We sell science toys online under our own brand, mostly to parents and schools. We want a small solar robot kit that a child builds, plays with, takes apart and builds again as something else.

1. One kit makes four models, one at a time: a walking robot, a drill vehicle, a dinosaur and a beetle. The robot is the lead model.
2. It runs on sunlight alone, from a solar supply of 3 V and 0.22 W, with no battery. It should still walk in half of full sun.
3. The robot's legs stride and its arms swing while it travels at 45 mm/s or more on a smooth, level floor.
4. It does not fall when the surface tilts 10 degrees forward or back.
5. The robot stands about 100 mm tall, and stays within 100 mm of width and 75 mm of depth while it moves.
6. The whole kit weighs at most 90 g without packaging.
7. A child's hand pressing on the head with 30 N breaks nothing.
8. Children from eight years build it by hand, without screws, liquid glue or soldering. It stands 20 rebuilds.
9. Most returns of such toys say "it doesn't move". The builder must be able to see whether the drive turns and whether the legs are in step.
10. It ships as loose pieces. A parcel drop from 1 m must not leave a dead kit.
11. Edges and points meet EN 71-1.
12. We need 100,000 kits a year.

The maker is a toy factory with its own tool room, moulding, printing, welding and packing lines, and regular suppliers of springs, pressed and turned metal, wire goods, die-cut sheet, small motors, electronics and cartons.

# The design

**What the sun gives, and what walking takes**

The supply is weak, so I start there. I choose a resin-coated panel of 40 x 25 mm, 3 V open and 75 mA shorted, wired straight to a 7 x 14 mm brushed motor rated 1.2 V and 10,000 rpm. I estimate its torque at 0.05 mN·m.

I expect a figure of about 60 g, or 0.6 N. The worst moment is when the striding legs make both driven wheels skid. With wheels of 13.65 mm radius and friction of 0.3, that takes 0.3 x 0.6 x 13.65 = 2.5 mN·m. Friction on 4 mm wheel pins adds 0.3 x 0.6 x 2 = 0.4, and lifting an arm about 0.4. I need some 3.3 mN·m at the wheel axle.

Three gear stages of the size I can fit give 69:1, or 0.05 x 69 x 0.65 = 2.2 mN·m, which is too little. A worm drive of about 260:1 saves wheels, but at 35 % efficiency it gives 4.6 mN·m, and half of that in half sun. Four spur stages give 38/8 x 3.8³ = 261:1. At 65 % efficiency that is 8.5 mN·m, and at most 4.2 in half sun, as the motor's own friction doesn't halve. The axle turns at 38 rpm, and a 27.3 mm wheel then covers 55 mm/s.

**A gearbox that four models share**

The spur train is module 0.4. Three identical 38/10-tooth compound gears make the train. One of them runs loose on the long axle, so the train folds back on itself and fits a case about 50 mm long and 21 mm wide. The last pinion drives two equal wheels: one on the long axle for legs and arms, one on a short axle whose crown gear turns the drill output at 115 rpm. In the robot that output idles.

The gears are moulded acetal, which slides well dry. Their teeth are long, because plastic bores have play. By my estimate the mesh holds until the centres open by 0.27 mm, and all play together comes to 0.26 mm. That is tight and leaves out moulding scatter, so the centres need a tolerance sum, and then a test.

Round shafts are 2 mm plated steel, cropped from wire. The long and the short axle are 1.8 mm hexagon bar, so their torque doesn't depend on a press fit alone. The factory presses the axle gears on in a fixture. Outside the motor, the bearings are plain moulded plastic.

The case is smoke-clear polycarbonate in two halves, 1.2 mm thick, with two dowels and three latches. The child can watch the gears turn. Outside it carries the pegs, clips and lug that the other models need.

**Legs that stride but do not balance**

A true step puts all the weight on one foot. The inner edge of each foot is 9.6 mm from the robot's middle, so it would fall over at the first step. Instead it rolls on a driven wheel at each ankle while the legs stride past each other.

Each leg plate hangs from a bore 18.4 mm above the long axle. An eccentric with 2.3 mm throw works in a window of the plate and swings it by asin(2.3/18.4) = 7.2 degrees each way. The two eccentrics stand opposite each other. A toothed wheel on each crank drives an equal one at the ankle. Their centres move between 25.8 and 26.05 mm over a stride, and by another 0.4 mm with load or lifting. At 26.45 mm the tooth tips still overlap by 27.3 - 26.45 = 0.85 mm.

If the foot were fixed to the leg, its toe roller, 21 mm ahead of the ankle, would rise and dig by 2.6 mm. If it hinged freely, the body would pitch over. So a link of the leg's own length, 44.2 mm, runs behind each leg from case to foot. The parallelogram keeps the soles level and the body upright. Small rollers at toe and heel have room above their pins, so most of the weight stays on the driven wheels.

**Arms from the same wheel**

I need no further gears for the arms. A pin on each upper wheel, 9.6 mm off centre, slides in a straight groove inside the forearm. The groove passes 10.6 mm from the shoulder's axis, which lies 23.5 mm from the axle. The swing is asin(20.2/23.5) - asin(1.0/23.5) = 57 degrees. The pins stand half a turn apart, so the arms move by turns.

**The head carries the panel**

A panel on the robot's back gets no direct light when it walks toward a low sun. Lying on top of the head it works in every heading, so the head becomes a tray. Two adhesive foam pads, die-cut, hold the panel. The head plugs on two pegs of the face, with two hooks. It stands on two ledges there, and four horns of the face back up its roof.

Panel, two 0.6 mm leads and motor come soldered together. The motor passes through a 12.6 x 9 mm window in the head. The leads leave the gearbox through a notch in the seam, hang in a loop behind the face and are gripped under the head's cross bar. There is no switch; shade stops the toy.

**Moulding and joints**

At 100,000 kits every plastic piece is injection moulded. Body pieces are ABS; case, cranks, wheels, legs, links and foot frames are polycarbonate. Walls are mostly 1.1 to 1.2 mm with 1 degree of draft. Blades of the mould reach the main barbs and hooks through small windows, which saves slides. Backs of hooks are ramped so that they let go again. Most pushed-on pieces are held by small ribs that crush by 0.05 mm, so the grip depends less on mould scatter.

Pieces also serve twice. The dinosaur's jaw is the robot's collar, and two of the six drill blades are its hands.

**Order of building**

The head gets its panel first. The motor goes into the right case half, then the long axle with the right crank as its bearing, then the other shafts and gears, the drill output and the crown gear. The left half closes the box and the left crank goes on. Raised dots on the case show where each crank's pin must point; their white print isn't in the model yet. Each side then takes claw, leg with foot, link, wheels, face half, shoulder and jaw. The head and the arms come last. Taking it apart runs backwards.

**Check against the brief**

- Four models: missed so far. The robot is complete. Tail, lower jaw, foot frames and drill are there, but the beetle's carriers and links, the dinosaur's jaw link and a post for the panel are still to be designed. Their lengths, joints and room to move have to be worked out in each build, and the model below has none of them.
- Supply: met only by the panel's rating, 3 V open x 75 mA shorted = 0.22 W; the power it delivers is lower, since the two never occur together, so the buyer must say whether 0.22 W means the rating. Walking in half sun is to be tested; if friction in the motor leaves less than 3.3 mN·m, the gear ratio must rise.
- Speed: met on paper, 55 mm/s at 1.2 V against 45. On a level floor in full sun I expect over twice that, so motor life needs a test.
- Tilt: I estimate 16 degrees backward and 24 forward with the legs together; to be tested.
- Size: met, about 98 mm tall for 100, 88 mm over the hands for at most 100, and 65 mm deep from toes to claws over a full stride, for at most 75.
- Mass: by estimate within 90 g so far, but not shown for the whole kit. I budget 57 g for the robot, it may reach 62 g, and the loose pieces add 14 g. That leaves 14 g for the pieces still to be designed.
- 30 N on the head: to be tested. With the hand over the face's pegs, each hip pin sees 15 N at 11.1 mm, or 167 N·mm, on a split section of about 3.8 mm³. That is 44 MPa, against some 60 for polycarbonate. The notch at the split's root comes on top and has to be worked out; the pin may have to grow. With the hand on the brow, 14 mm ahead of the hips, each link pulls with 15 x 14 / 8.5 = 25 N and each hip carries 40 N, but only some 4.5 mm out, so its pin bends about as much. The thin strips between the head's windows also need a bending sum.
- Building without screws, liquid glue or soldering: met. Whether a child of eight can press on the pinions and cranks by hand is to be tested, and so are twenty rebuilds, since crushed ribs grip less each time.
- Visible drive and step: the drive is met, by the clear case. The step is missed as drawn. A crank can still be pressed on at a wrong flat, and plain dots, only 0.1 mm proud, would hardly show it. So both dots must be printed white, which costs a printing pass on each case half. They are 2 mm wide and lie 10 mm from the axle, just outside the crank's rim. One flat is 60 degrees, so a wrong crank points 2 x 10 x sin 30 = 10 mm past its dot, five times the dot's width. The builder then sees, before legs and wheels cover them, whether both cranks' pins point at their dots at once; whether children notice is to be tested.
- Parcel drop and EN 71-1: to be tested. Edges of the ABS pieces are mostly rounded, many by 0.6 mm.
- 100,000 kits a year: not shown. Moulding suits the number, but cavities and cycle times are still to be planned, for 600,000 drill blades among others.

Three weak spots stay open. The stride adds to each wheel's turn and takes from it by turns, so the robot wags on a floor that grips; how far must be calculated. Its hard wheels climb hardly any slope, and the buyer has yet to be asked whether that will do. And with all play taken up, the hands may pass the lower wheels by as little as 0.3 mm, so they must sit further out on the arms.

design.py (build123d, millimetres) builds the pieces and their assembly, and ends with product, the parts list, where each made piece names the folder of its shop programs. Its other words: bodies: what moves as one, the first standing still; joins: how the copies of a body hold; joints: a tree, each at 0 in the pose drawn; loops: pins that close a linkage; couples: gears, screws, belts and cables; followers: pushed along until they touch; rolls: how it runs on the floor; cables: drawn only; order: each copy with the way it comes from, and how far; show: about six seconds of the product at work; along: threaded on before the wire is fixed; beside: lies by the product; pushed: stays until it is moved on; yearly: how many are made in a year; spec: the ratings, loads, sizes and flows of such a product; drives: what moves each axis. Part 1 of 3:

FILE: design.py
"""Four-mode solar toy kit, built as the biped. It faces -y; its left side is +x. The pieces of its other builds lie on the floor to its right."""
import functools
import math

from build123d import *


# Moulding and fits
WALL, THIN_WALL = 1.2, 1.1
DRAFT = 1  # degrees
FINE_DRAFT = 0.6  # on ribs, bosses and teeth
SHUT_OFF = 3.2  # on windows in which the halves of a mould shut on each other
PLAY = 0.3  # running fits, on the diameter
CLOSE_PLAY = 0.2  # those of legs, wheels and arms
GEAR_PLAY = 0.15  # those of the gear train
SLIP = 0.1  # pegs and seats that only locate
GEAR_GRIP, DRILL_GRIP, PINION_GRIP, MOTOR_GRIP = 0.08, 0.06, 0.04, 0.05  # plain presses, on the diameter: axle gears, drill pinion, motor pinion, motor
RIB_PLAY, RIB_CRUSH, RIB = 0.04, 0.05, 0.3  # ribbed presses: the seat is clear by the first, and V ribs of this side are crushed by the second
FLOAT = 0.2  # end float
LEAD = 0.3  # lead-in chamfers
LAND = 2.9  # the parallel length of a peg or socket; the rest is drafted
EDGE = 0.6  # rounding of the green pieces' edges, and of inside corners
PEG_D, PEG_CORE = 4.2, 2  # the kit's common peg
DOWEL_D, BOSS_D, DOWEL_CORE = 2, 4.6, 2  # a dowel's boss is cored from outside to this height over the seam

# Catches. Their backs are ramps, so that the kit comes apart for its other builds.
CATCH, BARB_WIDTH, BARB_WINDOW, SPLIT = 0.3, 1.4, 1.2, 1.2  # split pins
HOOK, HOOK_BACK, HOOK_NOSE = 0.9, 0.6, 1.9  # spring fingers: the barb's reach, the rise of its back, its length
TAB, TAB_RIB = (5, 2, 6), 3  # tabs of hands and jaws: length, width, height; the length of their ribs

# Gear train. Gearbox coordinates: X toward the nose, Y up, Z along the shafts; the origin lies on the long axle, in the seam.
MODULE, PRESSURE_ANGLE, BACKLASH, ROOT_ROUND = 0.4, 20, 0.05, 0.2
# Shift, addendum and dedendum, in modules. The long teeth keep a contact ratio of 1 until the centres open by 0.27; all play together is 0.26.
PINION_TOOTH, GEAR_TOOTH, DRILL_TOOTH = (0.4, 0.9, 1.5), (-0.4, 1.3, 1.1), (0.4, 0.9, 1.05)
GATE_AT, GATE_WELL = (5.3, 0), (1.8, 0.4)  # each spur gear's gate lies in a well, outside the tracks of the ribs: diameter, depth
MOTOR_TEETH, PINION_TEETH, GEAR_TEETH = 8, 10, 38
CROWN_MODULE, CROWN_TEETH, DRILL_TEETH, CROWN_BACKLASH = 0.5, 24, 8, 0.16
GEAR_WIDTH, PINION_WIDTH, STAGE_RISE = 1.5, 3.3, 3
HUB_D, HUB_RISE = 4.2, 0.9
SHAFT_D, SHAFT_LENGTH, SHAFT_CHAMFER = 2, 18, 0.2
HEX_AF, HEX_CORNER, LONG_AXLE_LENGTH = 1.8, 0.2, 23  # drawn bar, h9, with rounded corners
MOTOR_D, MOTOR_LENGTH, MOTOR_FRONT = 7, 14, 4
MOTOR_SHAFT_D, MOTOR_SHAFT_LENGTH, MOTOR_PINION_WIDTH = 1, 4.3, 4  # the pinion is pressed flush with the shaft's end
TERMINAL_AT, TERMINAL = (2.2, 0.6), (1, 0.6, 1)  # the motor's solder tabs
CROWN_D, CROWN_TOOTH_BORE, CROWN_STOP_D, CROWN_DISC, CROWN_HUB = 13, 10.8, 7.6, 1.3, 2.5
CROWN_DEPTH, CROWN_PLAY = 2.1 * CROWN_MODULE, 0.05  # of its teeth; it slides on its hexagon
DRILL_PINION_WIDTH, DRILL_START = 4, 18.8
COUPLING_D, COUPLING_FLANGE_D, COUPLING_SOCKET_AF = 5.6, 9.4, 3
COUPLING_GRIP = 0.01  # its seat only centres the shaft; the ribs hold it
COUPLING_STATIONS = (33, 35.5, 36.6, 38, 43)  # hub, flange from and to, floor of the socket, mouth


def polar(radius, angle, centre=(0, 0)):
    return (centre[0] + radius * math.cos(math.radians(angle)), centre[1] + radius * math.sin(math.radians(angle)))


def bearing_to(a, b):
    return math.degrees(math.atan2(b[1] - a[1], b[0] - a[0]))


STAGE = MODULE * (GEAR_TEETH + PINION_TEETH) / 2
LONG_AT = (0, 0)
CENTRAL_AT = polar(STAGE, 0)
FIRST_AT = polar(STAGE, 90)
SHORT_BEARING, MOTOR_BEARING = 59, 127
SHORT_AT = polar(STAGE, SHORT_BEARING, CENTRAL_AT)
MOTOR_AT = polar(MODULE * (GEAR_TEETH + MOTOR_TEETH) / 2, MOTOR_BEARING, FIRST_AT)
AXLE_GEAR_Z = -4.5
CENTRAL_Z, SECOND_Z, FIRST_Z = (AXLE_GEAR_Z + k * STAGE_RISE for k in (1, 2, 3))  # undersides of the yellow wheels
CROWN_Z = CROWN_MODULE * (DRILL_TEETH / 2 + DRILL_TOOTH[0] + 1.35)  # underside of the crown's disc

# Gear case
CASE_HALF, NOSE_HALF, CASE_CHAMFER = 10.5, 6.4, 0.9
CASE_OUTLINE = [(-10.8, 22), (-12, 20.5), (-9.7, -4.2), (-4.2, -9.7), (13.4, -9.7), (17.8, -5.3), (32.7, -5.3), (32.7, 11), (21, 18.2), (11.2, 22)]
NOSE_OUTLINE = [(21, 18.1), (21, -2.4), (32.7, -2.4), (38, 1.4), (38, 14.7), (34.4, 18.1)]
HIP_RISE, HIP_ANGLE = 18.4, 48  # the hip bore, from the long axle
HIP_AT = polar(HIP_RISE, HIP_ANGLE)
JOURNAL_D, COLLAR_D, COLLAR_Z, HIP_COLLAR_TOP = 4.4, 7, 6.9, 12.1
CRANK_FIELD, FIELD_CORNER, FIELD_DEPTH = 10.2, 9.5, 0.1  # the sunk field behind the crank, which leaves a thrust ring round the bore
CASE_FLOOR = CASE_HALF - FIELD_DEPTH - WALL
PIP_D, LEFT_PIP_AT, RIGHT_PIP_AT = 2, (7.7, -6.6), (-7.5, 6.6)  # mark where the cranks' pins point when they are fitted
SIDE_RIB, SIDE_RIB_TOP = ((17.5, 13.8), WALL, 4.4), 11.5
MOTOR_WINDOW = ((-1.6, 0), 1.4, 3)  # in the motor's cap, from its axis
ROD_AT, ROD_END, ROD_SLOT = (21.7, 16.4), 20, (1.2, 2)  # the shoulder's peg, and the width and depth of its slot
CHEST_PEG_AT, CHEST_PEG_END, CHEST_PAD, PAD_TOP = (0.6, 16.8), 18.5, (6.6, 9.2), 12.1
NOSE_PEG_AT, NOSE_PEG_END, NOSE_PAD_AT, NOSE_PAD = (29.2, 0), 20, (28, 0.4), (8.2, 9.8)
PEG_NIB, PEG_SLOT = 0.15, 4.6  # the chest and nose pegs hold the links of the other builds: height of the nibs, depth of the slot
NOSE_BORE_AT = (32, 15.2)
FACE_HOOK, FACE_NOTCH = (2.2, 2.2), 2.2  # the face's hook: width at the barb, thickness at the root; the height of its notch in the nose's rim
LUG_AT, LUG_D, LUG_BORE, LUG_HALF = (-3.5, 24.2), 4.8, 2.4, 4
MOTOR_MOUTH, MOTOR_CAP_TOP = 3, 14.2
PINION_CAP_AT, PINION_CAP, PINION_CAP_TOP = (-6.4, 16.3), (5.4, 8.4), 14.2
CLIP_SEAT, CLIP_WALL, CLIP_THROAT, CLIP_REACH = 2.6, 1.2, 2.1, 2
TAIL_CLIPS = [((-13.1, 14), 185, 5.5, 8.5), ((-11.9, 1.4), 185, 0, 2.8)]  # seat, the way it opens, from, to
CLAW_CLIP = ((22, -7.2), 270, 0, 3)
CASE_DOWELS, DOWEL_LENGTH = [(22, -2.3), (8.6, 19)], 3
LATCHES = [((4, -9.7), 270), ((16, 20.1), 69), ((28, 18.1), 90)]  # on the outside of the wall, and the way it faces
LATCH_WINDOW, LATCH_LEG, LATCH_THICK, LATCH_CATCH, LATCH_BAR, LATCH_BARB, LATCH_ROOT, LATCH_GAP = 2.2, 1.5, 1.4, 5, 1.3, 0.7, 3, 0.05
CRADLES = [DRILL_START + DRILL_PINION_WIDTH + 2 * FLOAT, COUPLING_STATIONS[0] - FLOAT - WALL]  # walls that carry the drill shaft
CRADLE_WIDTH = 6.4
FINGER, CENTRAL_FINGER, FIRST_FINGER = ((2.2, 0), 1.8, 1.3), -45, 60  # ribs that keep the gears in their planes: size and bearings
KEEPER, KEEPER_ANGLE = ((3.25, 0), 1.7, 2), -100  # those of the gears on the long axle
MOTOR_STOP, PINION_STOP_D = ((0, 3.4), WALL, 1.8), 2.2  # the cover's rib over the motor and its post over the pinion
LEAD_WAY, NOSE_BORE_DEPTH = (4.4, 5, 2.6), 4  # from the motor's axis, length, width
LEAD_D, LEAD_EXIT, LEAD_NOTCH = 0.6, 4.4, (1.2, 0.7)  # the leads, and the notch that grips them side by side

# Crank, wheels and legs. Their Z is the distance from the robot's middle.
CRANK_D, CRANK_Z = 17.5, (10.7, 12.1, 14.7)  # flange from, flange to, top of the eccentric
ECCENTRIC_D, ECCENTRIC, CRANK_THROW, CRANK_PIN_END, CRANK_SQUARE = 12.8, 2.3, 4.6, 22.4, 2.6
CRANK_BARB, CRANK_SPLIT = 21.2, 15.6
HIP_BARB, HIP_PIN_END, HIP_SPLIT, HIP_WINDOW = 6.4, 5.3, 1.6, 1.8  # prongs 1.1 thick and 5.9 long, about 14 N/mm
CRANK_HUB = ((1.7, 0), 9.8, 4.8, 1.6)  # centre, length, width, corner
WHEEL_MODULE, WHEEL_TEETH = 0.7, 37
# The wheels' centres are 25.8 to 26.05 apart over a stride, 0.4 less under the robot's weight and 0.4 more when it is lifted.
WHEEL_CENTRES, WHEEL_BACKLASH, WHEEL_TOOTH = 25.8, 0.52, (0, 1, 1.8)  # thin
WHEEL_WIDTH, WHEEL_BAND, WHEEL_BORE, WHEEL_DISH, WHEEL_HUB_D = 7.6, 0.7, 21.2, 0.7, 7
WHEEL_CAM_D, WHEEL_CAM_RISE, WHEEL_BOSS_D, WHEEL_BOSS_RISE = 15.6, 1, 7.4, 0.4
WHEEL_PIP_D = 3.6  # in the upper wheel's middle
WHEEL_KEY_LENGTH = 1.6
ARM_THROW, DRIVE_PIN_D, DRIVE_PIN_END = 9.6, 2.2, 30.8  # the upper wheel's pin, which swings the arm; it stands opposite the crank's pin
UPPER_WHEEL_X, LOWER_WHEEL_X = 14.7, 19.6  # each wheel's teeth pass 0.75 from the other's band
ANKLE_END = 21.2  # the leg's ring reaches into the lower wheel, over its tread, so that the weight doesn't cock the pin
BARB_LEDGE = CRANK_BARB - CATCH - SLIP - UPPER_WHEEL_X  # in the upper wheel
WHEEL_R = WHEEL_MODULE * (WHEEL_TEETH / 2 + WHEEL_TOOTH[1])
LEG_LENGTH = HIP_RISE + WHEEL_CENTRES
LEG_Z, SHIN_Z, JOG = (12.3, 14.4), (14.1, 17.1), (9.4, 11.6)  # JOG: the step between them, above the ankle
NECK_Z, NECK_TOP = 11.2, 16.4  # the thigh is thicker from the step up to the crank
LEG_WIDTH, LEG_FRAME, LEG_FRAME_R, WINDOW_R = 6.6, 2.9, 6, 3
WINDOW = (ECCENTRIC_D + CLOSE_PLAY, ECCENTRIC_D + 2 * ECCENTRIC + 2 * PLAY)
ANKLE_RING_D = 7.4
ANKLE_TAPER = 2 * (ANKLE_END - SHIN_Z[0]) * math.tan(math.radians(FINE_DRAFT))  # the pin follows the draft of its bore
# Behind each leg a link of the same length joins case and foot. The parallelogram keeps the soles level and the body upright.
LINK_AT = (8.5, 2.4)  # its pins, behind and above hip and ankle
LINK_PIN_D, LINK_EYE_D, LINK_COLLAR_D, LINK_WIDTH = 2.6, 5, 4, 3
LINK_BOW, LINK_KNEES, LINK_FOOT_Z, LINK_PIN_END = 3.5, (11, 29), (14.1, 16.1), 15.9  # it bows round the leg's frame
LINK_HUB_END = LOWER_WHEEL_X - 2 * FLOAT  # the hub of its lower eye ends at the lower wheel's rim
LINK_RAMP = 0.8  # the chamfer by which it rides up over the crank's flange

# Foot: X from the robot's middle, Y from the ankle, Z from the floor
FOOT_INSIDE, INSTEP_OUTSIDE, TOE_OUTSIDE, HEEL_OUTSIDE = 9.6, 17.5, 25.8, 19.3
SOLE, ARCH = 1.8, 3
TOE_Y, TOE_BOW, TOE_BACK, WHEEL_RAMP, ANKLE_GAP = -24, 2, -15.6, -10.8, 4.6
HEEL_END = 19.6
FOREFOOT_SIDE = [(-27, SOLE), (-14.5, SOLE), (-12.5, ARCH), (-ANKLE_GAP, ARCH), (-ANKLE_GAP, 16.6), (TOE_BACK, 11.9, -0.5), (-27, 4.8)]
CHEEK_SIDE = [(-6, ARCH), (3, ARCH), (3, 11), (-3.6, 16.2), (-6, 15)]
CHEEK_CORE = ((11.6, -0.8), 1.5, 5.4)  # centre and size
WEB_X, WEB_SIDE = (11.3, 13.9), [(-6, ARCH), (13, ARCH), (13, 13), (7.5, 20.4), (4.5, 20.4), (-6, 15)]
HEEL_TOP, HEEL_FRONT, HEEL_BACK, HEEL_RIDGE, HEEL_FLARE = 14.4, 10.6, 6.6, (11.6, 12.8), (11.4, 13)  # the heel widens behind the leg
HEEL_PLAN = [(FOOT_INSIDE, ANKLE_GAP), (INSTEP_OUTSIDE, ANKLE_GAP), (INSTEP_OUTSIDE, HEEL_FLARE[0]), (HEEL_OUTSIDE, HEEL_FLARE[1]), (HEEL_OUTSIDE, HEEL_END), (FOOT_INSIDE, HEEL_END)]
FOREFOOT_PLAN = [(FOOT_INSIDE, -ANKLE_GAP), (FOOT_INSIDE, TOE_Y, -TOE_BOW), (TOE_OUTSIDE, TOE_Y), (TOE_OUTSIDE, WHEEL_RAMP), (INSTEP_OUTSIDE, WHEEL_RAMP), (INSTEP_OUTSIDE, -ANKLE_GAP)]
TOE_CORNER, TOE_EDGE = 1.8, 0.9
HEEL_SIDE = [(ANKLE_GAP, ARCH), (11, ARCH), (13, SOLE), (HEEL_END, SOLE), (HEEL_END, HEEL_BACK), (HEEL_RIDGE[1], HEEL_TOP), (HEEL_RIDGE[0], HEEL_TOP), (ANKLE_GAP, HEEL_FRONT)]
HEEL_PEG = (17.8, 5.8, 2.4, 2.2)  # Y, Z, diameter, length
ANKLE_D, FOOT_PIN_D, FOOT_PIN_END, FOOT_BARB, FOOT_SPLIT = 4.8, 4, 28.8, 0.4, (1.6, 8.4)
ANKLE_CORE = ((16.6, 0), 4.4, 1.4)  # centre, length, width
ROLLER_D, ROLLER_WIDTH, ROLLER_PIN_D, ROLLER_LENGTH = 7.4, 2.2, 1.8, 6.6
ROLLERS = [(17.4, -21), ((FOOT_INSIDE + HEEL_OUTSIDE) / 2, HEEL_END - 2.2)]  # toe and heel
ROLLER_SLOT, TOE_SLOT_REAR = 3.1, 3.2  # under the sole
ROLLER_LIFTS = (0.6, 0.15)  # room over their pins, so that the weight stays on the driven wheel
ROLLER_FINGER, ROLLER_LIP, ROLLER_BRIDGE = 2.6, (0.65, 2.7), (0.6, 6.3)  # outer X at the sole; reach and Z; end and top

# Head shell: Y from the front of the rim, Z from the rim
HEAD_AT, HEAD_TILT = (0, -20, 81.4), -4
HEAD_ROWS = [(-1.5, -0.1, 3.3, 17.1, 19, 15.8, 50.6), (9, 1.2, 4.3, 16.6, 18.7, 15.4, 50.2), (19, 4.2, 6.6, 15.2, 18.2, 14.8, 49.6)]  # height, front, front corner and its half width, widest, rear half width, rear
HEAD_WIDEST, HEAD_REAR_BOW, HEAD_CORNER = 15, 1.3, 1.2  # Y of the widest place; bow of the rear wall; corner radius
HEAD_CREASE, HEAD_FACET = (18.7, 9.5), 24  # where the upper side facets begin, and their lean
HEAD_TOP = 15.2
HEAD_CROWN = [(-2, HEAD_TOP), (22, HEAD_TOP), (25, 18, 0.7), (52, 14.8)]
HEAD_RIM = [(-2, 0), (17.8, 0), (19, 1), (20.2, 0), (22.5, -0.6), (25.5, 1.4), (33, 2), (40, 7.4), (52, 6.8)]
PANEL, PANEL_Y, PANEL_DOME = (25, 40, 1.4), 27.4, 1.2  # width, length, board; its middle; the resin's rise
PAD, PAD_CORNER, PAD_X, PAD_Y = (5, 20, 1), 0.5, 9.6, 31.4
TRAY_FLOOR = 12.4
HEAD_WINDOWS = [(13.3, 20.6, 8.8), (22, 2.8, 2.6), (30.5, 12.6, 9), (42.4, 12.6, 9.2)]  # Y, width, length
SOCKET_AT, SOCKET_Z, FACE_PEG_D, FACE_PEG_LENGTH = (10, 21), 4.8, 3.4, 4.6
HEAD_HOOK = (2.8, 1.4)  # width at the barb, thickness at the root
LEAD_CLIP = (36.4, 3.6, 1.5)  # grips the leads under the cross bar: Y, width, height
BALL_JAW, BALL_SEAT = (2.7, 22, 6, 5.6), (2.6, 5.4, 1.2)  # X, Y, length, tip; width, height, corner
HEAD_RIBS = [((14.8, 21), 6, WALL, 7), ((7.3, 38), 1.4, 4, 5.4), ((7.3, 44), WALL, 9.8, 8.2), ((12, 37), 9, WALL, 8.6)]  # centre, width, length, lower edge
EYE_AT, EYE_R, EYE_DEPTH = (27.4, 13.4), 3, 0.25
GROOVE_WIDTH, GROOVE = 1, [(18.1, -1), (17.6, 13), (20, 13), (20, -1)]
NICK_FRONT, NICK_SIDE = [(-5, 13.6), (5, 13.6), (8, 16), (-8, 16)], [(1, 13.7), (5, 14.4), (8, 14.6), (8, 16), (1, 16)]
RIM_CORES = [((14.8, 13.6), 1.8, 12.4, 13.8), ((14.5, 29), 1.4, 14, 14.4)]  # centre, width, length, top
SOLDER_AT, SOLDER_D, SOLDER_HIGH = (2.5, 29), 2.6, 1.9

# Face, jaws, shoulders, arms and hands: X backward, Y up, Z from the robot's middle
FACE_HALF, FACE_NOSE, FACE_CHEEK, FACE_BOW, FACE_BACK, FACE_FOOT = 14, -9.3, -5.6, 0.25, -3, 62.5
CHEEK_R, CHEEK_EDGE = 3.4, 1.8  # the cheek's round into the side, and that of its lower edge
FACE_FRONT = [(66.4, 0), (84.4, 0), (85.2, FACE_HALF), (71.2, FACE_HALF), (70.9, 7.6), (66.8, 6.6)]  # seen from the front: Y, Z
FACE_EDGE = (11.2, 63.4)  # the side wall's rear edge, where the shoulder hooks in
FACE_SIDE = [(FACE_BACK, 85.2), (FACE_BACK, 64.4), (1, FACE_FOOT), (6.4, FACE_FOOT), (8.4, FACE_EDGE[1]), FACE_EDGE, (FACE_EDGE[0], 69.8), (14, 69.8), (14, 68.1), (16.4, 68.1), (18.8, 72.6), (18.8, 79)]  # lower rear part
FACE_CREST = [(35, 11.1), (23, 11.1), (23, 4.4), (19, 4.4), (19, 11.1), (6.8, 11.1), (6.8, 9.2)]  # in the head's Y and Z: two horns carry its roof before and behind the peg
FACE_RIBS, FACE_RIB_END = [(-0.6, 77.2, 8), (15.2, 73.6, 7)], 7.6  # stand on the gearbox: X, top, and the corner of the case's outline where that edge begins
FACE_DOWEL_AT, FACE_DOWEL_CORE = (0, 78.6), 7  # the post between the halves; the left one is cored down to this Z
FACE_LEDGE, FACE_LEDGE_END, FACE_POST_D = (5, 2), 5.8, 3.2  # under the head's peg; on the gearbox's nose
JAW_AT, JAW_TILT = (15, 79.4), 15
JAW_TIP, JAW_RIM, JAW_OUTSIDE, JAW_RING_END = 6.5, 18.7, 23.6, 25.2
JAW_BEND, JAW_RING_D = 2.5, 6.8
JAW_INNER_LINE = [(-25.8, JAW_TIP), (-24.8, 15.7), (-21.8, JAW_RIM)]  # seen from above: X, Z
JAW_OUTER_LINE = [(6, JAW_RIM), (6, JAW_OUTSIDE), (-22.8, JAW_OUTSIDE, -0.4), (-29.8, 20.4, -0.5), (-31.6, JAW_TIP)]
JAW_ROOMS = [[(-30.3, 5.5), (-27, 5.5), (-27.2, 20.2), (-28.8, 19.4)],
             [(-24.6, 14.7), (6, 14.7), (6, JAW_OUTSIDE - WALL), (-22.8, JAW_OUTSIDE - WALL), (-24.5, 21.8)]]
JAW_SIDE = [(-33, 0.2), (-33, -5.8), (0, -6.4), (4, -3), (4, 4), (2.5, 7.4), (-4.5, 7.4), (-9.6, 0.6), (-11, -1.2), (-12.4, 0.2)]
JAW_SOCKET, JAW_SOCKET_Z, JAW_BOSS = (-15.8, -2.9), 15.6, (7.8, 4.4, 1)
JAW_TAIL_AT, JAW_TAIL_BORE = (11, 2), 2.4
JAW_TAIL_SIDE = [(2, -2), (11.4, -0.5), (13.4, 1), (13.4, 3), (11.4, 4.5), (2, 4.6)]
JAW_TAIL_UNDERSIDE = [(3.2, JAW_RIM), (5.6, JAW_RIM), (5.9, 20.8), (8.2, 23.8), (14, 23.8)]
JAW_TAIL_TOP = [(14, 25.6), (6.8, 25.6), (4.6, 22.6), (3.2, 22.6)]
JAW_FORK = 3.6  # mouth of the right jaw's open ring
SHOULDER_AT, SHOULDER_Z = (9, 61), (14.7, 27.8)
SHOULDER_OUTLINE = [(-0.9, 65.8), (4.8, 58.1), (15.2, 57.4), (16.2, 62), (16.2, 68), (4, 69.9)]
ROD_TAPER = 2 * (ROD_END - FACE_HALF + WALL - LAND) * math.tan(math.radians(FINE_DRAFT))  # of the case's peg, on which ribs hold the shoulder square
SHOULDER_HOOK_AT, SHOULDER_HOOK = (FACE_EDGE[0], 65.7), (1.8, 2)  # width at the barb, thickness at the root
ARM_PIN_END, ARM_BARB = 36.2, 34.9
ARM_HUB_D, WELL_FLOOR, WELL_MOUTH = 6.8, 23.2, 5.6  # the arm's hub runs on the pin in a well of the shoulder, which is open below
ARM_RIM, ARM_CROWN, ARM_CROWN_AT, ARM_CROWN_R = 29, 37.4, (-4, -0.5), 40
ARM_OUTLINE = [(8, 4.5, -0.9), (-4.5, 13.8, -1.4), (-15.4, 3, -0.9), (-14.6, -10.6, -0.6), (-4.5, -14.8, -0.5), (6, -2.4)]
ARM_CORNER, ARM_RECESS_D, ARM_RECESS_Z = 1.8, 6.6, 34.4
ARM_HUB_END = WELL_FLOOR + FLOAT
ARM_TAPER = 2 * (ARM_RECESS_Z - ARM_HUB_END - LAND) * math.tan(math.radians(FINE_DRAFT))  # the hub's bore follows the draft of its pin
SPUR_AT, SPUR_ROOT, SPUR_Z, SPUR_WIDTH = (-16.6, 21.4), (-6.5, 9), (30.2, 33), (6.6, 3.8)
SPUR_BOSS, SPUR_PIN = (4, 26.4, 33.2), (2.4, 35.8)  # diameter, from, to; diameter, end
FOREARM_TOP = 34.6
FOREARM_OUTLINE = [(2, -6.4), (6.6, -9.3), (7.4, -12.4), (1.8, -25.2), (-7.6, -25.8), (-8.4, -23, -0.8), (-3.6, -13.4)]
FOREARM_ROOM = [(5.8, -12.6), (1, -24), (-4.7, -24.4)]
FOREARM_SLOPE = (-5, -8, 32.5)  # the outer face falls from this X to this X and Z at the claw
# The upper wheel's pin runs in a straight groove on the inner side of forearm and claw.
GROOVE_OFFSET, GROOVE_ANGLE, GROOVE_ENDS, GROOVE_D = 10.6, 47.6, (4.6, 32.2), 2.3  # from the shoulder's pin; its ends, along it
TOES, TOE_SIZE = [(0.2, -25.8), (-3.2, -26)], (2, 2.4, 2.6)
HAND_TAB_AT, HAND_ANGLE = (-2, -21.8), 43
HAND_ROWS = [(28.1, 0, 5, 6.6, 31.6, 2.2), (37.2, 0.2, 4.8, 6.3, 31.4, 2), (43.8, 1, 1.8, 1.9, 30, 1.3)]  # Z, butt and its half width, widest, tip and its half width
HAND_WIDEST, HAND_SOCKET, HAND_HOLLOW = 5.2, 20.5, 16
HAND_LUG, HAND_EDGE = 29.4, 30.4
HAND_RIM = [(-1, HAND_EDGE), (1.2, HAND_EDGE), (1.4, HAND_LUG), (4.4, HAND_LUG), (4.6, HAND_EDGE), (8.4, HAND_EDGE), (13.4, FOREARM_TOP), (24, FOREARM_TOP), (25, 36.2), (33, 39.2)]
HAND_TIP_CORE = ((26.6, 0), 4.6, 1.4, 40.6)  # centre, length, width, top
HAND_SLOT, HAND_NOTCH, HAND_STEP = (6.4, 8.2, 1.8), (4.6, 33), (24.5, 43)  # centre, length, width; width, top; X, Z
CLAW_Z, CLAW_ANGLE = (4.7, 7.7), -12
CLAW_OUTLINE = [(-1.7, 1.5), (-1.7, -2), (6, -4.4), (4.6, -10.6), (6.6, -11.6), (7.4, -9.6), (9, -9.8), (10.4, -2.2), (8.6, -0.6), (1.4, 1.5)]

# Tail of the dinosaur and horn of the beetle: X toward its tip, Y up from its belly, Z from the seam
TAIL_ROWS = [(-2, 16, 10), (4, 11, 10.3), (11, 6.6, 10.5), (20, 2.8, 10.3), (32, 0, 8.9), (43, 0.7, 6.8), (54, 3.6, 4.5), (65, 8.4, 2.2)]  # X, belly, half width
TAIL_ROUND, TAIL_SOLID = 1.2, 57.5  # the belly's round is so many half widths high; the hollow ends here
TAIL_TOP = [(64, 11.6), (52.6, 11.4, 0.3), (43, 12.8, 0.3), (35.8, 15.6), (27.4, 27.4), (23.4, 33)]
TAIL_FRONT, TAIL_NOTCH = [(-3, 15), (10, 21.5), (24, 27.9), (30, 27)], ((15.6, 24.8), 8.4)  # centre, diameter
TAIL_SEAM, SEAM = [(36.2, 17), (29, 12, -0.8), (19.6, 1)], (0.6, 0.25)  # a groove round it: width, depth
TAIL_POST_AT, TAIL_POST_ANGLE = (10.2, 19.5), 25  # two posts snap into the case's tail clips
TAIL_WEB = (6, 0.9)  # backs each post, and passes through the throat of its clip: reach, thickness
TAIL_TAB_AT, TAIL_KEY_AT, TAIL_KEY = (30, 9), (46, 6.8), (3, 1.4)  # a ribbed tab holds the halves together, and a key lines them up

# The beetle's lower jaw: X from its hinge toward its tip, Z from the rim down to its belly
MANDIBLE_ROWS = [(-4, 12, 10), (4, 12.3, 12.6), (12, 11.2, 13.6), (20, 9.2, 12), (28, 6.4, 8), (37, 3, 2)]  # X, half width, belly
MANDIBLE_BASE, MANDIBLE_PLAN = -3, [(-3, -14), (20, -14), (34, -3.6, -1.8), (34, 3.6), (20, 14), (-3, 14)]
MANDIBLE_RIM = [(-5, 4.6), (12, 4.6), (20, 4), (27, 2.4), (33, 0.2), (38, -2.4)]
MANDIBLE_GAP, MANDIBLE_EAR, MANDIBLE_PIN_END = (13.6, 5.6), 4.4, 3  # between its ears: width, reach; their pins snap into the case's lug
MANDIBLE_COLLAR_D = 3.4  # the pins' shoulders, which keep it in the middle of the lug

# The dinosaur's foot frames: X along the side bar, Y toward the other foot
FRAME_BAR, FRAME_TOE, FRAME_REACH = (41, 6, 3.4), (5.4, 1.9), 30  # length, width, height; width, height
FRAME_SOCKET, FRAME_SOCKET_AT = (17.6, 3.6, 6.8), 8  # takes the claw and toes of a leg; off the middle, so that the two frames pass each other

# Drill core: Z from the blades' butts toward its point
DRILL_SHAFT_D, DRILL_SHANK, DRILL_BLADES = 3.8, (-6, -1.4), 6  # the hexagon goes into the coupling
DRILL_HUB, DRILL_FIN, DRILL_SEAT_R, BLADE_LEAN = (2.4, 10.4), (1.94, 7.4), 5, 5  # its fins go into the blades' slots: thickness, reach
DRILL_NOSE, DRILL_NOSE_R, DRILL_RIB = (32, 46), (5.4, 1.2), 1.2

LEAN = 90 - HIP_ANGLE
CRANK_TURN = 52  # the left crank points so far below forward; the right one stands opposite


def leg_angle(side, turn=0):
    y, z = polar(-side * ECCENTRIC, CRANK_TURN + turn)
    return math.degrees(math.atan2(y, HIP_RISE - z))


HIP_Z = WHEEL_R + LEG_LENGTH * math.cos(math.radians(leg_angle(1)))
AXLE_Z = HIP_Z - HIP_RISE
ANKLE = {side: polar(LEG_LENGTH, leg_angle(side) - 90, (0, HIP_Z)) for side in (1, -1)}


def drive_pin_at(side, turn=0):
    return polar(side * ARM_THROW, CRANK_TURN + turn, (0, AXLE_Z))


def arm_angle(side, turn=0):
    """Where the wheel's pin holds the arm, backward positive."""
    pin = drive_pin_at(side, turn)
    return bearing_to(pin, SHOULDER_AT) - GROOVE_ANGLE - math.degrees(math.asin(GROOVE_OFFSET / math.dist(pin, SHOULDER_AT)))


def outline(points, radius=0, wall=0):
    """A closed sketch, or what a wall leaves inside it. A third number at a point bows the edge that leaves it by that sagitta."""
    with BuildSketch() as sketch:
        with BuildLine():
            for a, b in zip(points, [*points[1:], points[0]]):
                SagittaArc(a[:2], b[:2], a[2]) if len(a) > 2 else Line(a, b[:2])
        make_face()
        if wall:
            offset(amount=-wall, kind=Kind.INTERSECTION)
        if radius:
            fillet(sketch.vertices(), radius)
    return sketch.sketch


def inset(shape, by=WALL):
    with BuildSketch() as sketch:
        add(shape)
        offset(amount=-by, kind=Kind.INTERSECTION)
    return sketch.sketch


def oblong(at, width, height, radius=0, angle=0):
    with BuildSketch() as sketch:
        with Locations(at):
            RectangleRounded(width, height, radius, rotation=angle) if radius else Rectangle(width, height, rotation=angle)
    return sketch.sketch


def hexagon(across_flats):
    with BuildSketch() as sketch:
        RegularPolygon(across_flats / 2, 6, major_radius=False)
    return sketch.sketch


def prism(shape, z0, z1, angle=DRAFT, mode=Mode.ADD):
    """The sketch at z0, narrowing toward z1 by the draft angle."""
    root = Plane((0, 0, z0), z_dir=(0, 0, z1 - z0))
    with BuildPart() as feature:
        extrude(Plane.XY.offset(z0) * shape, abs(z1 - z0), dir=root.z_dir)
        if angle:
            draft([face for face in feature.faces() if abs(face.normal_at().Z) < 0.5], root, angle)
    add(feature.part, mode=mode)


def hollow(shape, z0, z1):
    """Takes out a room with round corners, from z0 up to its floor."""
    with BuildPart() as room:
        prism(shape, z0, z1)
        fillet(room.edges().filter_by(lambda e: e.center().Z > z0 + EDGE), EDGE)
    add(room.part, mode=Mode.SUBTRACT)


def across(shape, x0, x1, mode=Mode.ADD):
    """A side view (Y, Z), drawn out along X."""
    return extrude(Plane.YZ.offset(x0) * shape, x1 - x0, dir=(1, 0, 0), mode=mode)


def along(shape, y0, y1, mode=Mode.ADD):
    """A front view (X, Z), drawn out along Y."""
    return extrude(Plane.XZ.offset(-y0) * shape, y1 - y0, dir=(0, 1, 0), mode=mode)


def boss(at, d, z0, z1, draft=FINE_DRAFT, tip=0, mouth=0, land=0, mode=Mode.ADD):
    """A round boss, d across at z0 and narrowing toward z1. tip: a chamfer at z1; mouth: a flare at z0; land: a parallel length at z0."""
    way, length = math.copysign(1, z1 - z0), abs(z1 - z0)
    drafted = length > land + tip + 0.1
    end = d / 2 - (length - land) * math.tan(math.radians(draft if drafted else 0))
    root = [(d / 2 + mouth, z0), (d / 2, z0 + way * mouth)] if mouth else [(d / 2, z0)]
    if land and drafted:
        root.append((d / 2, z0 + way * land))
    top = [(end, z1 - way * tip), (end - tip, z1)] if tip else [(end, z1)]
    return revolve(Pos(*at) * (Plane.XZ * outline([(0, z0), *root, *top, (0, z1)])), Axis((*at, 0), (0, 0, 1)), mode=mode)


def peg(at, d, z0, z1):
    """A pin with a parallel land at its root, and a lead-in."""
    boss(at, d, z0, z1, tip=LEAD, land=LAND)


def socket(at, d, z0, z1, land=LAND):
    """A hole with a parallel land, entered at z0."""
    boss(at, d, z0, z1, mouth=LEAD, land=land, mode=Mode.SUBTRACT)


def bore(at, d, z0, z1, draft=0, mouth=LEAD):
    """A hole that is entered at z0."""
    boss(at, d, z0, z1, draft=draft, mouth=mouth, mode=Mode.SUBTRACT)


def hex_bore(z0, z1, across_flats):
    """The seat of a hexagon axle, entered at z0."""
    prism(hexagon(across_flats), z0, z1, 0, Mode.SUBTRACT)
    boss((0, 0), HEX_AF + 2 * LEAD, z0, z0 + math.copysign(LEAD + 0.1, z1 - z0), draft=45, mode=Mode.SUBTRACT)


def crush_ribs(tips, z0, z1, angle=0):
    """V ribs from z0 to z1. Each is given by the place of its edge and the way that this points."""
    for at, way in tips:
        prism(oblong(polar(-RIB / math.sqrt(2), way, at), RIB, RIB, 0, way + 45), z0, z1, angle / math.sqrt(2))


def seat_ribs(d, z0, z1, at=(0, 0), turn=0, angle=0):
    """Three ribs in the seat of a shaft that is d across at z0, and widens toward z1 by its draft angle. They yield to it, so that the hub is spared whatever the sizes scatter."""
    crush_ribs([(polar(d / 2 - RIB_CRUSH, turn + way, at), turn + way + 180) for way in (90, 210, 330)], z0, z1, angle)


def gate_well(at, z):
    """Keeps the gate's pip below a face that runs."""
    bore(at, GATE_WELL[0], z, z - GATE_WELL[1], 20, 0)


def placed(shape, at, angle):
    return Pos(*at) * Rot(0, 0, angle) * shape


def blade_window(start, length, width, tip, back):
    """The room of a blade of the mould. Its face at X = start forms a prong, and the other three lean to shut on steel."""
    with BuildPart() as window:
        prism(oblong((start + length / 2, 0), length, width), tip, back, -SHUT_OFF)
        prism(oblong((start + 2 * length, 0), 4 * length, 4 * width), tip, back, -FINE_DRAFT, Mode.INTERSECT)
    return window.part


def barb_windows(at, d, crest, back, angle=0, size=BARB_WINDOW):
    """The two windows by which blades of the mould reach a split pin's barbs from the piece's back."""
    with BuildPart() as windows:
        for turn in (0, 180):
            add(placed(blade_window(d / 2 - CATCH, size, BARB_WIDTH, crest, back), at, angle + turn))
    return windows.part


def split_pin(at, d, hole, root, split_end, crest, end, back, angle=0, split=SPLIT, window=BARB_WINDOW):
    """A pin of two prongs, whose barbs catch behind a hole."""
    way, seat, neck = math.copysign(1, end - root), hole / 2, d / 2 - 2 * CATCH
    foot = crest - way * (CATCH + seat - neck)
    profile = [(0, foot), (neck, foot), (seat, crest - way * CATCH), (seat + CATCH, crest), (seat + CATCH, crest + way * FLOAT), (d / 2 - LEAD - 0.1, end), (0, end)]
    with BuildPart() as head:
        revolve(Pos(*at) * (Plane.XZ * outline(profile)), Axis((*at, 0), (0, 0, 1)))
    with BuildPart() as barbs:
        add(head.part)
        prism(oblong(at, 2 * d, BARB_WIDTH, 0, angle), root, end, 0, Mode.INTERSECT)
    boss(at, d, root, end, tip=EDGE, land=LAND)
    add(barbs.part)
    add(barb_windows(at, d, crest, back, angle, window) - head.part, mode=Mode.SUBTRACT)
    prism(oblong(at, split, d + WALL, 0, angle), end, split_end, FINE_DRAFT, Mode.SUBTRACT)


def hook(root, ledge, width, thick):
    """A spring finger that hangs from z = root beside an edge at X = 0, and catches under it at z = ledge. It widens from its barb to its root."""
    tip, crest = ledge - HOOK_NOSE, ledge - HOOK_BACK
    face = -SLIP - (root - crest) * math.tan(math.radians(FINE_DRAFT))
    with BuildPart() as finger:
        along(outline([(face, root), (-SLIP, ledge), (HOOK - SLIP, crest), (HOOK - SLIP, crest - FLOAT), (-LEAD, tip), (-SLIP - THIN_WALL, tip), (face - thick, root)]), -2 * width, 2 * width)
        prism(oblong((0, 0), 4 * thick, width + 2 * (root - crest) * math.tan(math.radians(SHUT_OFF))), root, tip, SHUT_OFF, Mode.INTERSECT)
    return finger.part


def hook_window(ledge, back, width):
    """The window by which a blade of the mould reaches the hook's barb."""
    return blade_window(-SLIP, THIN_WALL, width, ledge - HOOK_BACK, back)


def ribbed_tab(at, angle, z):
    """The tab on which a hand or a jaw is pushed. A rib on each of its sides grips the socket."""
    length, width, height = TAB
    reach = RIB_PLAY / 2 + RIB_CRUSH
    with BuildPart() as tab:
        prism(oblong((0, 0), length, width), 0, height, FINE_DRAFT)
        chamfer(tab.edges().group_by(Axis.Z)[-1], LEAD)
        crush_ribs([(polar(size / 2 + reach, way), way) for way, size in ((0, length), (90, width), (180, length), (270, width))], 0, TAB_RIB + LEAD, FINE_DRAFT)
    add(placed(tab.part, (*at, z), angle))


def tab_socket(at, z):
    prism(oblong(at, TAB[0] + RIB_PLAY, TAB[1] + RIB_PLAY), z, z + TAB[2] + 4 * FLOAT, FINE_DRAFT, Mode.SUBTRACT)
    prism(oblong(at, TAB[0] + 2 * LEAD, TAB[1] + 2 * LEAD), z, z + LEAD, 45, Mode.SUBTRACT)


def teeth(module, count, tooth, backlash=BACKLASH, sunk=0, rounded=0):
    """An involute wheel with a tooth on +X. sunk takes the same amount off every face; rounded is the depth of a round root."""
    (shift, addendum, dedendum), pitch, angle = tooth, module * count / 2, math.radians(PRESSURE_ANGLE)
    base, root, tip = pitch * math.cos(angle), pitch - module * (dedendum - shift) - sunk, pitch + module * (addendum + shift) - sunk
    thick = module * (math.pi / 2 + 2 * shift * math.tan(angle)) - backlash / 2 - 2 * sunk
    involute = lambda a: math.tan(a) - a
    half = lambda r: math.degrees(thick / (2 * pitch) + involute(angle) - involute(math.acos(min(base / r, 1))))
    foot = max(base, root)
    flank = [foot, (foot + tip) / 2, tip]
    with BuildSketch() as sketch:
        with BuildLine():
            for k in range(count):
                middle, following = k * 360 / count, (k + 1) * 360 / count
                for side in (-1, 1):
                    ThreePointArc(*[polar(r, middle + side * half(r)) for r in flank])
                    if foot > root:
                        Line(polar(root + rounded, middle + side * half(foot)), polar(foot, middle + side * half(foot)))
                Line(polar(tip, middle - half(tip)), polar(tip, middle + half(tip)))
                start, end = polar(root + rounded, middle + half(foot)), polar(root + rounded, following - half(foot))
                ThreePointArc(start, polar(root, (middle + following) / 2), end) if rounded else Line(start, end)
        make_face()
    return sketch.sketch


def mirrored(part):
    with BuildPart() as other:
        add(part)
        mirror(about=Plane.XY, mode=Mode.REPLACE)
    return other.part


# ---------------------------------------------------------------- gear train

def make_motor_pinion():
    with BuildPart() as gear:
        extrude(teeth(MODULE, MOTOR_TEETH, PINION_TOOTH, rounded=ROOT_ROUND), MOTOR_PINION_WIDTH)
        bore((0, 0), MOTOR_SHAFT_D - PINION_GRIP, 0, MOTOR_PINION_WIDTH, mouth=0.2)
    return gear.part


def make_compound_gear():
    """The wheel stands on z = 0, its pinion hangs below."""
    with BuildPart() as gear:
        extrude(teeth(MODULE, GEAR_TEETH, GEAR_TOOTH), GEAR_WIDTH)
        extrude(teeth(MODULE, PINION_TEETH, PINION_TOOTH, rounded=ROOT_ROUND), -PINION_WIDTH)
        bore((0, 0), SHAFT_D + GEAR_PLAY, GEAR_WIDTH, -PINION_WIDTH)
        gate_well(GATE_AT, GEAR_WIDTH)
    return gear.part


def make_axle_gear():
    """The wheel stands on z = 0, its hub hangs below. The maker presses it on its axle in a fixture, whose stop sets its place."""
    with BuildPart() as gear:
        extrude(teeth(MODULE, GEAR_TEETH, GEAR_TOOTH), GEAR_WIDTH)
        boss((0, 0), HUB_D, 0, -HUB_RISE, draft=0)
        hex_bore(-HUB_RISE, GEAR_WIDTH, HEX_AF - GEAR_GRIP)
        gate_well(GATE_AT, GEAR_WIDTH)
    return gear.part


def make_crown_gear():
    """The teeth stand on z = 0, the disc hangs below. It slides on its axle, and the mesh keeps it against the cover's boss."""
    slope, end = math.tan(math.radians(PRESSURE_ANGLE + 3)), -CROWN_DISC - CROWN_HUB
    root = CROWN_MODULE * math.pi / 4 + 1.25 * CROWN_MODULE * slope - CROWN_BACKLASH
    tip = root - CROWN_DEPTH * slope
    with BuildPart() as tooth:
        across(outline([(-root, 0), (root, 0), (tip, CROWN_DEPTH), (-tip, CROWN_DEPTH)]), CROWN_TOOTH_BORE / 2, CROWN_D / 2 - 0.1)
    with BuildPart() as gear:
        boss((0, 0), CROWN_D, 0, -CROWN_DISC, draft=0, tip=LEAD)
        with PolarLocations(0, CROWN_TEETH):
            add(tooth.part)
        boss((0, 0), HUB_D, -CROWN_DISC, end, draft=0)
        boss((0, 0), CROWN_STOP_D, 0, CROWN_DEPTH, draft=0)  # keeps the drill pinion from walking off its shaft
        hex_bore(CROWN_DEPTH, end, HEX_AF + CROWN_PLAY)
    return gear.part


def make_drill_pinion():
    """It is pressed flush with its shaft's end."""
    with BuildPart() as gear:
        extrude(teeth(CROWN_MODULE, DRILL_TEETH, DRILL_TOOTH), DRILL_PINION_WIDTH)
        bore((0, 0), SHAFT_D - DRILL_GRIP, DRILL_PINION_WIDTH, 0, mouth=0.2)
    return gear.part


def make_drill_coupling():
    """Z runs along the gearbox's X. The hexagon socket takes the vehicle's drill, and its ribs keep it in."""
    hub, flange, flange_top, floor, mouth = COUPLING_STATIONS
    taper = 2 * (mouth - floor) * math.tan(math.radians(FINE_DRAFT))
    with BuildPart() as coupling:
        boss((0, 0), COUPLING_FLANGE_D, flange, flange_top, draft=0)
        boss((0, 0), COUPLING_D, flange, hub)
        boss((0, 0), COUPLING_D, flange_top, mouth, tip=LEAD)
        bore((0, 0), SHAFT_D - COUPLING_GRIP, hub, DRILL_START + SHAFT_LENGTH)
        seat_ribs(SHAFT_D, DRILL_START + SHAFT_LENGTH, hub + 2 * LEAD)
        prism(hexagon(COUPLING_SOCKET_AF), mouth, floor, FINE_DRAFT, Mode.SUBTRACT)
        seat_ribs(COUPLING_SOCKET_AF - RIB_PLAY - taper, floor, mouth - 2 * LEAD, angle=FINE_DRAFT)
    return coupling.part


def make_round_shaft():
    with BuildPart() as shaft:
        Cylinder(SHAFT_D / 2, SHAFT_LENGTH)
        chamfer(shaft.edges().filter_by(GeomType.CIRCLE), SHAFT_CHAMFER)
    return shaft.part


def hexagon_axle(length):
    corner, end = HEX_AF / math.sqrt(3) + 0.05, HEX_AF / 2 - 0.1
    shoulder = length / 2 - (corner - end)
    with BuildPart() as axle:
        extrude(hexagon(HEX_AF), length / 2, both=True)
        fillet(axle.edges().filter_by(Axis.Z), HEX_CORNER)
        revolve(Plane.XZ * outline([(0, -length / 2), (end, -length / 2), (corner, -shoulder), (corner, shoulder), (end, length / 2), (0, length / 2)]), mode=Mode.INTERSECT)
    return axle.part


def make_long_axle():
    return hexagon_axle(LONG_AXLE_LENGTH)


def make_short_axle():
    return hexagon_axle(SHAFT_LENGTH)


def make_motor_can():
    """Bought. The front face is z = 0."""
    with BuildPart() as motor:
        boss((0, 0), MOTOR_D, 0, -MOTOR_LENGTH, draft=0, tip=LEAD)
        with Locations(*[(TERMINAL_AT[0], side * TERMINAL_AT[1], -MOTOR_LENGTH - TERMINAL[2] / 2) for side in (1, -1)]):
            Box(*TERMINAL)
        bore((0, 0), MOTOR_SHAFT_D + 0.06, 0, -MOTOR_LENGTH + 1, mouth=0)
    return motor.part


def make_motor_rotor():
    with BuildPart() as rotor:
        boss((0, 0), MOTOR_SHAFT_D, -MOTOR_LENGTH + 1.1, MOTOR_SHAFT_LENGTH, draft=0, tip=0.1)
    return rotor.part


# ---------------------------------------------------------------- gear case

def clip(at, angle, z0, z1):
    """Two prongs round a seat."""
    with BuildSketch() as prongs:
        add(oblong((-0.3, 0), 2 * CLIP_REACH + 0.6, CLIP_SEAT + 2 * CLIP_WALL, 0.6))
        add(oblong((CLIP_REACH, 0), 2 * CLIP_REACH, CLIP_THROAT), mode=Mode.SUBTRACT)
    prism(placed(prongs.sketch, at, angle), z0, z1, FINE_DRAFT)
    bore(at, CLIP_SEAT, z1, z0)


def link_peg(at, end):
    """A slotted peg with two nibs, low enough to strip from the mould."""
    with BuildPart() as nibs:
        for tip in (end - 2 * EDGE - PEG_NIB - LEAD, end):
            boss(at, PEG_D + 2 * PEG_NIB, end - 2 * EDGE, tip, 25)
        prism(oblong(at, BARB_WIDTH, 2 * PEG_D), PAD_TOP, end, 0, Mode.INTERSECT)
    boss(at, PEG_D, PAD_TOP, end, tip=LEAD)
    add(nibs.part)
    prism(oblong(at, PEG_D + 1, SPLIT), end, end - PEG_SLOT, FINE_DRAFT, Mode.SUBTRACT)
    bore(at, PEG_CORE - LEAD, end, PAD_TOP + 0.4, FINE_DRAFT, 0)


def on_nose_corner(shape):
    """At the middle of the nose's upper chamfer, where the face hooks in. X points into the case."""
    a, b = NOSE_OUTLINE[-2:]
    return placed(shape, ((a[0] + b[0]) / 2, (a[1] + b[1]) / 2), bearing_to(a, b) + 90)

def face_notch():
    return on_nose_corner(oblong((WALL / 2, 0), 2 * WALL, FACE_HOOK[0] + 2 * FLOAT))


@functools.cache
def case_shell():
    """What both halves share, from the seam up."""
    chest_pad, nose_pad = oblong(CHEST_PEG_AT, *CHEST_PAD, 1.4), oblong(NOSE_PAD_AT, *NOSE_PAD, 1.4)
    with BuildPart() as case:
        prism(outline(CASE_OUTLINE), 0, CASE_HALF)
        chamfer(case.edges().group_by(Axis.Z)[-1], CASE_CHAMFER)
        with BuildSketch() as field:
            add(oblong((-CRANK_FIELD, -CRANK_FIELD), 4 * CRANK_FIELD, 4 * CRANK_FIELD, FIELD_CORNER))
            Circle(COLLAR_D / 2, mode=Mode.SUBTRACT)
        prism(field.sketch, CASE_HALF - FIELD_DEPTH, CASE_HALF, 0, Mode.SUBTRACT)
        prism(outline(NOSE_OUTLINE), 0, NOSE_HALF)
        prism(oblong(*SIDE_RIB, 0.4), CASE_HALF, SIDE_RIB_TOP)
        boss(HIP_AT, COLLAR_D, CASE_HALF, HIP_COLLAR_TOP)
        boss(ROD_AT, PEG_D + 0.4, 0, FACE_HALF - WALL)
        prism(chest_pad, CASE_FLOOR, PAD_TOP)
        prism(nose_pad, CASE_FLOOR, PAD_TOP)
        boss(LUG_AT, LUG_D, 0, LUG_HALF)
        prism(oblong((LUG_AT[0], LUG_AT[1] - LUG_D / 3), LUG_D - 0.8, LUG_D / 2), 0, LUG_HALF - 0.6)
        for seat in (*TAIL_CLIPS, CLAW_CLIP):
            clip(*seat)
        # room
        hollow(outline(CASE_OUTLINE, wall=WALL), 0, CASE_FLOOR)
        hollow(outline(NOSE_OUTLINE, wall=WALL), 0, NOSE_HALF - WALL)
        for pad in (chest_pad, nose_pad):
            prism(inset(pad), CASE_FLOOR - EDGE, PAD_TOP - WALL, mode=Mode.SUBTRACT)
        bore(LUG_AT, LUG_BORE, LUG_HALF, 0, FINE_DRAFT)
        # pegs for the shoulders, and those of the other three builds
        peg(ROD_AT, PEG_D, FACE_HALF - WALL, ROD_END)
        bore(ROD_AT, PEG_CORE, ROD_END, FACE_HALF + WALL, FINE_DRAFT, 0)
        prism(oblong(ROD_AT, PEG_D + 1, ROD_SLOT[0]), ROD_END, ROD_END - ROD_SLOT[1], FINE_DRAFT, Mode.SUBTRACT)
        link_peg(CHEST_PEG_AT, CHEST_PEG_END)
        link_peg(NOSE_PEG_AT, NOSE_PEG_END)
        link_at = placed(Pos(LINK_AT[0], HIP_RISE + LINK_AT[1]), (0, 0), -LEAN).position
        boss((link_at.X, link_at.Y), LINK_COLLAR_D, CASE_HALF, HIP_COLLAR_TOP)
        peg((link_at.X, link_at.Y), LINK_PIN_D, HIP_COLLAR_TOP, LEG_Z[1] + FLOAT / 2)
        # bearings of crank and hip, and the seats of the face's pin and hook
        for at, top, play in ((LONG_AT, CASE_HALF, GEAR_PLAY), (HIP_AT, HIP_COLLAR_TOP, CLOSE_PLAY)):
            boss(at, COLLAR_D, CASE_FLOOR, COLLAR_Z)
            bore(at, JOURNAL_D + play, top, COLLAR_Z)
        prism(face_notch(), 0, FACE_NOTCH, DRAFT, Mode.SUBTRACT)
        boss(NOSE_BORE_AT, DOWEL_D + 2 * WALL, NOSE_HALF - WALL, NOSE_HALF - NOSE_BORE_DEPTH)
        socket(NOSE_BORE_AT, DOWEL_D + SLIP, NOSE_HALF, NOSE_HALF - NOSE_BORE_DEPTH)
        # cradles of the drill shaft
        for start, root in zip(CRADLES, (CASE_FLOOR, NOSE_HALF - WALL)):
            prism(oblong((start + WALL / 2, SHORT_AT[1]), WALL, CRADLE_WIDTH), root, 0, FINE_DRAFT)
        with Locations(Plane((0, SHORT_AT[1], 0), z_dir=(1, 0, 0))):
            with Locations((0, 0, sum(CRADLES) / 2)):
                Cylinder((SHAFT_D + CLOSE_PLAY) / 2, CRADLES[1] - CRADLES[0] + 3 * WALL, mode=Mode.SUBTRACT)
            with Locations((0, 0, COUPLING_STATIONS[3])):
                Cylinder((COUPLING_D + PLAY) / 2, 3 * WALL, mode=Mode.SUBTRACT)
    return case.part


def shaft_seat(at, z, play=SLIP):
    """A blind boss for a shaft, from the floor down to z. The play is that half way up its drafted hole."""
    boss(at, BOSS_D, CASE_FLOOR, z)
    floor = SHAFT_LENGTH / 2 + FLOAT
    bore(at, SHAFT_D + play + (floor - z) * math.tan(math.radians(FINE_DRAFT)), z, floor, FINE_DRAFT)


def finger(at, angle, z, size=FINGER):
    """A rib beside a shaft; its end keeps a gear in its plane."""
    prism(placed(oblong(*size), at, angle), CASE_FLOOR, z, FINE_DRAFT)


def make_case_left():
    """The cover."""
    cap = oblong(PINION_CAP_AT, *PINION_CAP, 1.8)
    with BuildPart() as case:
        add(case_shell())
        boss(LEFT_PIP_AT, PIP_D, CASE_HALF - FIELD_DEPTH, CASE_HALF, draft=0)
        prism(cap, CASE_FLOOR, PINION_CAP_TOP)
        prism(inset(cap), CASE_FLOOR, PINION_CAP_TOP - WALL, mode=Mode.SUBTRACT)
        finger(CENTRAL_AT, CENTRAL_FINGER, CENTRAL_Z + GEAR_WIDTH + FLOAT)
        finger(LONG_AT, KEEPER_ANGLE, SECOND_Z + GEAR_WIDTH + FLOAT, KEEPER)
        finger(MOTOR_AT, 0, MOTOR_FRONT + FLOAT, MOTOR_STOP)
        boss(MOTOR_AT, PINION_STOP_D, PINION_CAP_TOP - WALL, MOTOR_FRONT + MOTOR_SHAFT_LENGTH + 2 * FLOAT)
        shaft_seat(CENTRAL_AT, SECOND_Z + GEAR_WIDTH + 3 * FLOAT)
        shaft_seat(FIRST_AT, FIRST_Z + GEAR_WIDTH + FLOAT)
        shaft_seat(SHORT_AT, CROWN_Z + CROWN_DISC + CROWN_HUB + SLIP, CLOSE_PLAY)
        for at in CASE_DOWELS:
            boss(at, BOSS_D, CASE_FLOOR, 0)
            socket(at, DOWEL_D + SLIP, 0, CASE_FLOOR - 2)
        for at, angle in LATCHES:
            prism(placed(oblong((0, 0), 2 * LATCH_BARB, LATCH_WINDOW - 2 * FLOAT), at, angle), 0, LATCH_CATCH - 0.15, FINE_DRAFT)
    return case.part


def latch_loop():
    """Stands outside the wall (X = 0) and reaches over the seam to the cover's barb."""
    width, gap, top = LATCH_WINDOW + 2 * LATCH_LEG, LATCH_GAP, -LATCH_CATCH - LATCH_BAR
    lean = LATCH_CATCH * math.tan(math.radians(SHUT_OFF))
    with BuildPart() as loop:
        along(outline([(-0.5, 0), (gap, 0), (gap + lean, -LATCH_CATCH), (gap + lean, top + 0.6), (gap + lean + 0.5, top), (gap + LATCH_THICK, top), (gap + LATCH_THICK + 0.1, 0), (gap + LATCH_THICK, LATCH_ROOT / 2), (-0.5, LATCH_ROOT)]), -width / 2, width / 2)
        across(outline([(-width / 2 + 0.1, top), (width / 2 - 0.1, top), (width / 2, 0), (width / 2 - 0.1, LATCH_ROOT), (-width / 2 + 0.1, LATCH_ROOT), (-width / 2, 0)]), -1, 2, Mode.INTERSECT)
        prism(oblong((0.5, 0), 3, LATCH_WINDOW - FLOAT / 2), -LATCH_CATCH, LATCH_ROOT, -SHUT_OFF, Mode.SUBTRACT)
    return loop.part


def lead_way():
    """A slot from the motor's tabs into the case"""
    return oblong((MOTOR_AT[0] + LEAD_WAY[0], MOTOR_AT[1]), *LEAD_WAY[1:])


def make_case_right():
    """The half that takes the motor and the shafts. It is drawn from the seam up, and then mirrored."""
    seat = MOTOR_LENGTH - MOTOR_FRONT
    with BuildPart() as case:
        add(case_shell())
        boss(RIGHT_PIP_AT, PIP_D, CASE_HALF - FIELD_DEPTH, CASE_HALF, draft=0)
        boss(MOTOR_AT, MOTOR_D + 2.3, CASE_FLOOR, MOTOR_CAP_TOP, DRAFT, tip=0.6)
        boss(MOTOR_AT, MOTOR_D + 2.6, CASE_FLOOR, MOTOR_MOUTH)
        bore(MOTOR_AT, MOTOR_D + 0.1, MOTOR_MOUTH, seat - LAND, DRAFT)
        bore(MOTOR_AT, MOTOR_D - MOTOR_GRIP, seat - LAND, seat, mouth=0)
        bore(MOTOR_AT, MOTOR_D - WALL, seat, MOTOR_CAP_TOP - WALL, DRAFT, 0)
        prism(Pos(*MOTOR_AT) * oblong(*MOTOR_WINDOW, 0.3), MOTOR_CAP_TOP - WALL, MOTOR_CAP_TOP, 0, Mode.SUBTRACT)
        prism(lead_way(), 2, PAD_TOP - WALL, FINE_DRAFT, Mode.SUBTRACT)
        finger(FIRST_AT, FIRST_FINGER, -(FIRST_Z - PINION_WIDTH - FLOAT))
        finger(LONG_AT, KEEPER_ANGLE, -(AXLE_GEAR_Z - FLOAT), KEEPER)
        shaft_seat(CENTRAL_AT, -(CENTRAL_Z - PINION_WIDTH - FLOAT))
        shaft_seat(FIRST_AT, -(AXLE_GEAR_Z - 3 * FLOAT))
        shaft_seat(SHORT_AT, -(AXLE_GEAR_Z - FLOAT), CLOSE_PLAY)
        for at in CASE_DOWELS:
            boss(at, BOSS_D, CASE_FLOOR, 0)
            bore(at, BOSS_D - 2 * WALL, CASE_HALF, DOWEL_CORE, FINE_DRAFT, 0)
            peg(at, DOWEL_D, 0, -DOWEL_LENGTH)
        for at, angle in LATCHES:
            add(placed(latch_loop(), at, angle))
        prism(oblong((LEAD_EXIT, CASE_OUTLINE[0][1]), LEAD_NOTCH[0], 3 * WALL), 0, LEAD_NOTCH[1], 0, Mode.SUBTRACT)
    return mirrored(case.part)


def make_claw_left():
    """The dinosaur's little arm; it stays on the gearbox in every build."""
    with BuildPart() as claw:
        prism(outline(CLAW_OUTLINE, 0.5), *CLAW_Z)
        boss((0, 0), CLIP_SEAT + 0.6, CLAW_Z[0], CLAW_CLIP[3], draft=0)
        peg((0, 0), CLIP_SEAT - RIB_PLAY, CLAW_CLIP[3], FLOAT)
        with BuildPart():
            crush_ribs([(polar(CLIP_SEAT / 2 + 2 * RIB_CRUSH, way - CLAW_ANGLE), way - CLAW_ANGLE) for way in (-20, 90, 200)], CLAW_CLIP[3], FLOAT + 2 * LEAD)
            boss((0, 0), CLIP_SEAT + 2 * RIB_CRUSH, CLAW_CLIP[3], FLOAT, draft=0, mode=Mode.INTERSECT)
    return claw.part


def make_claw_right():
    return mirrored(make_claw_left())
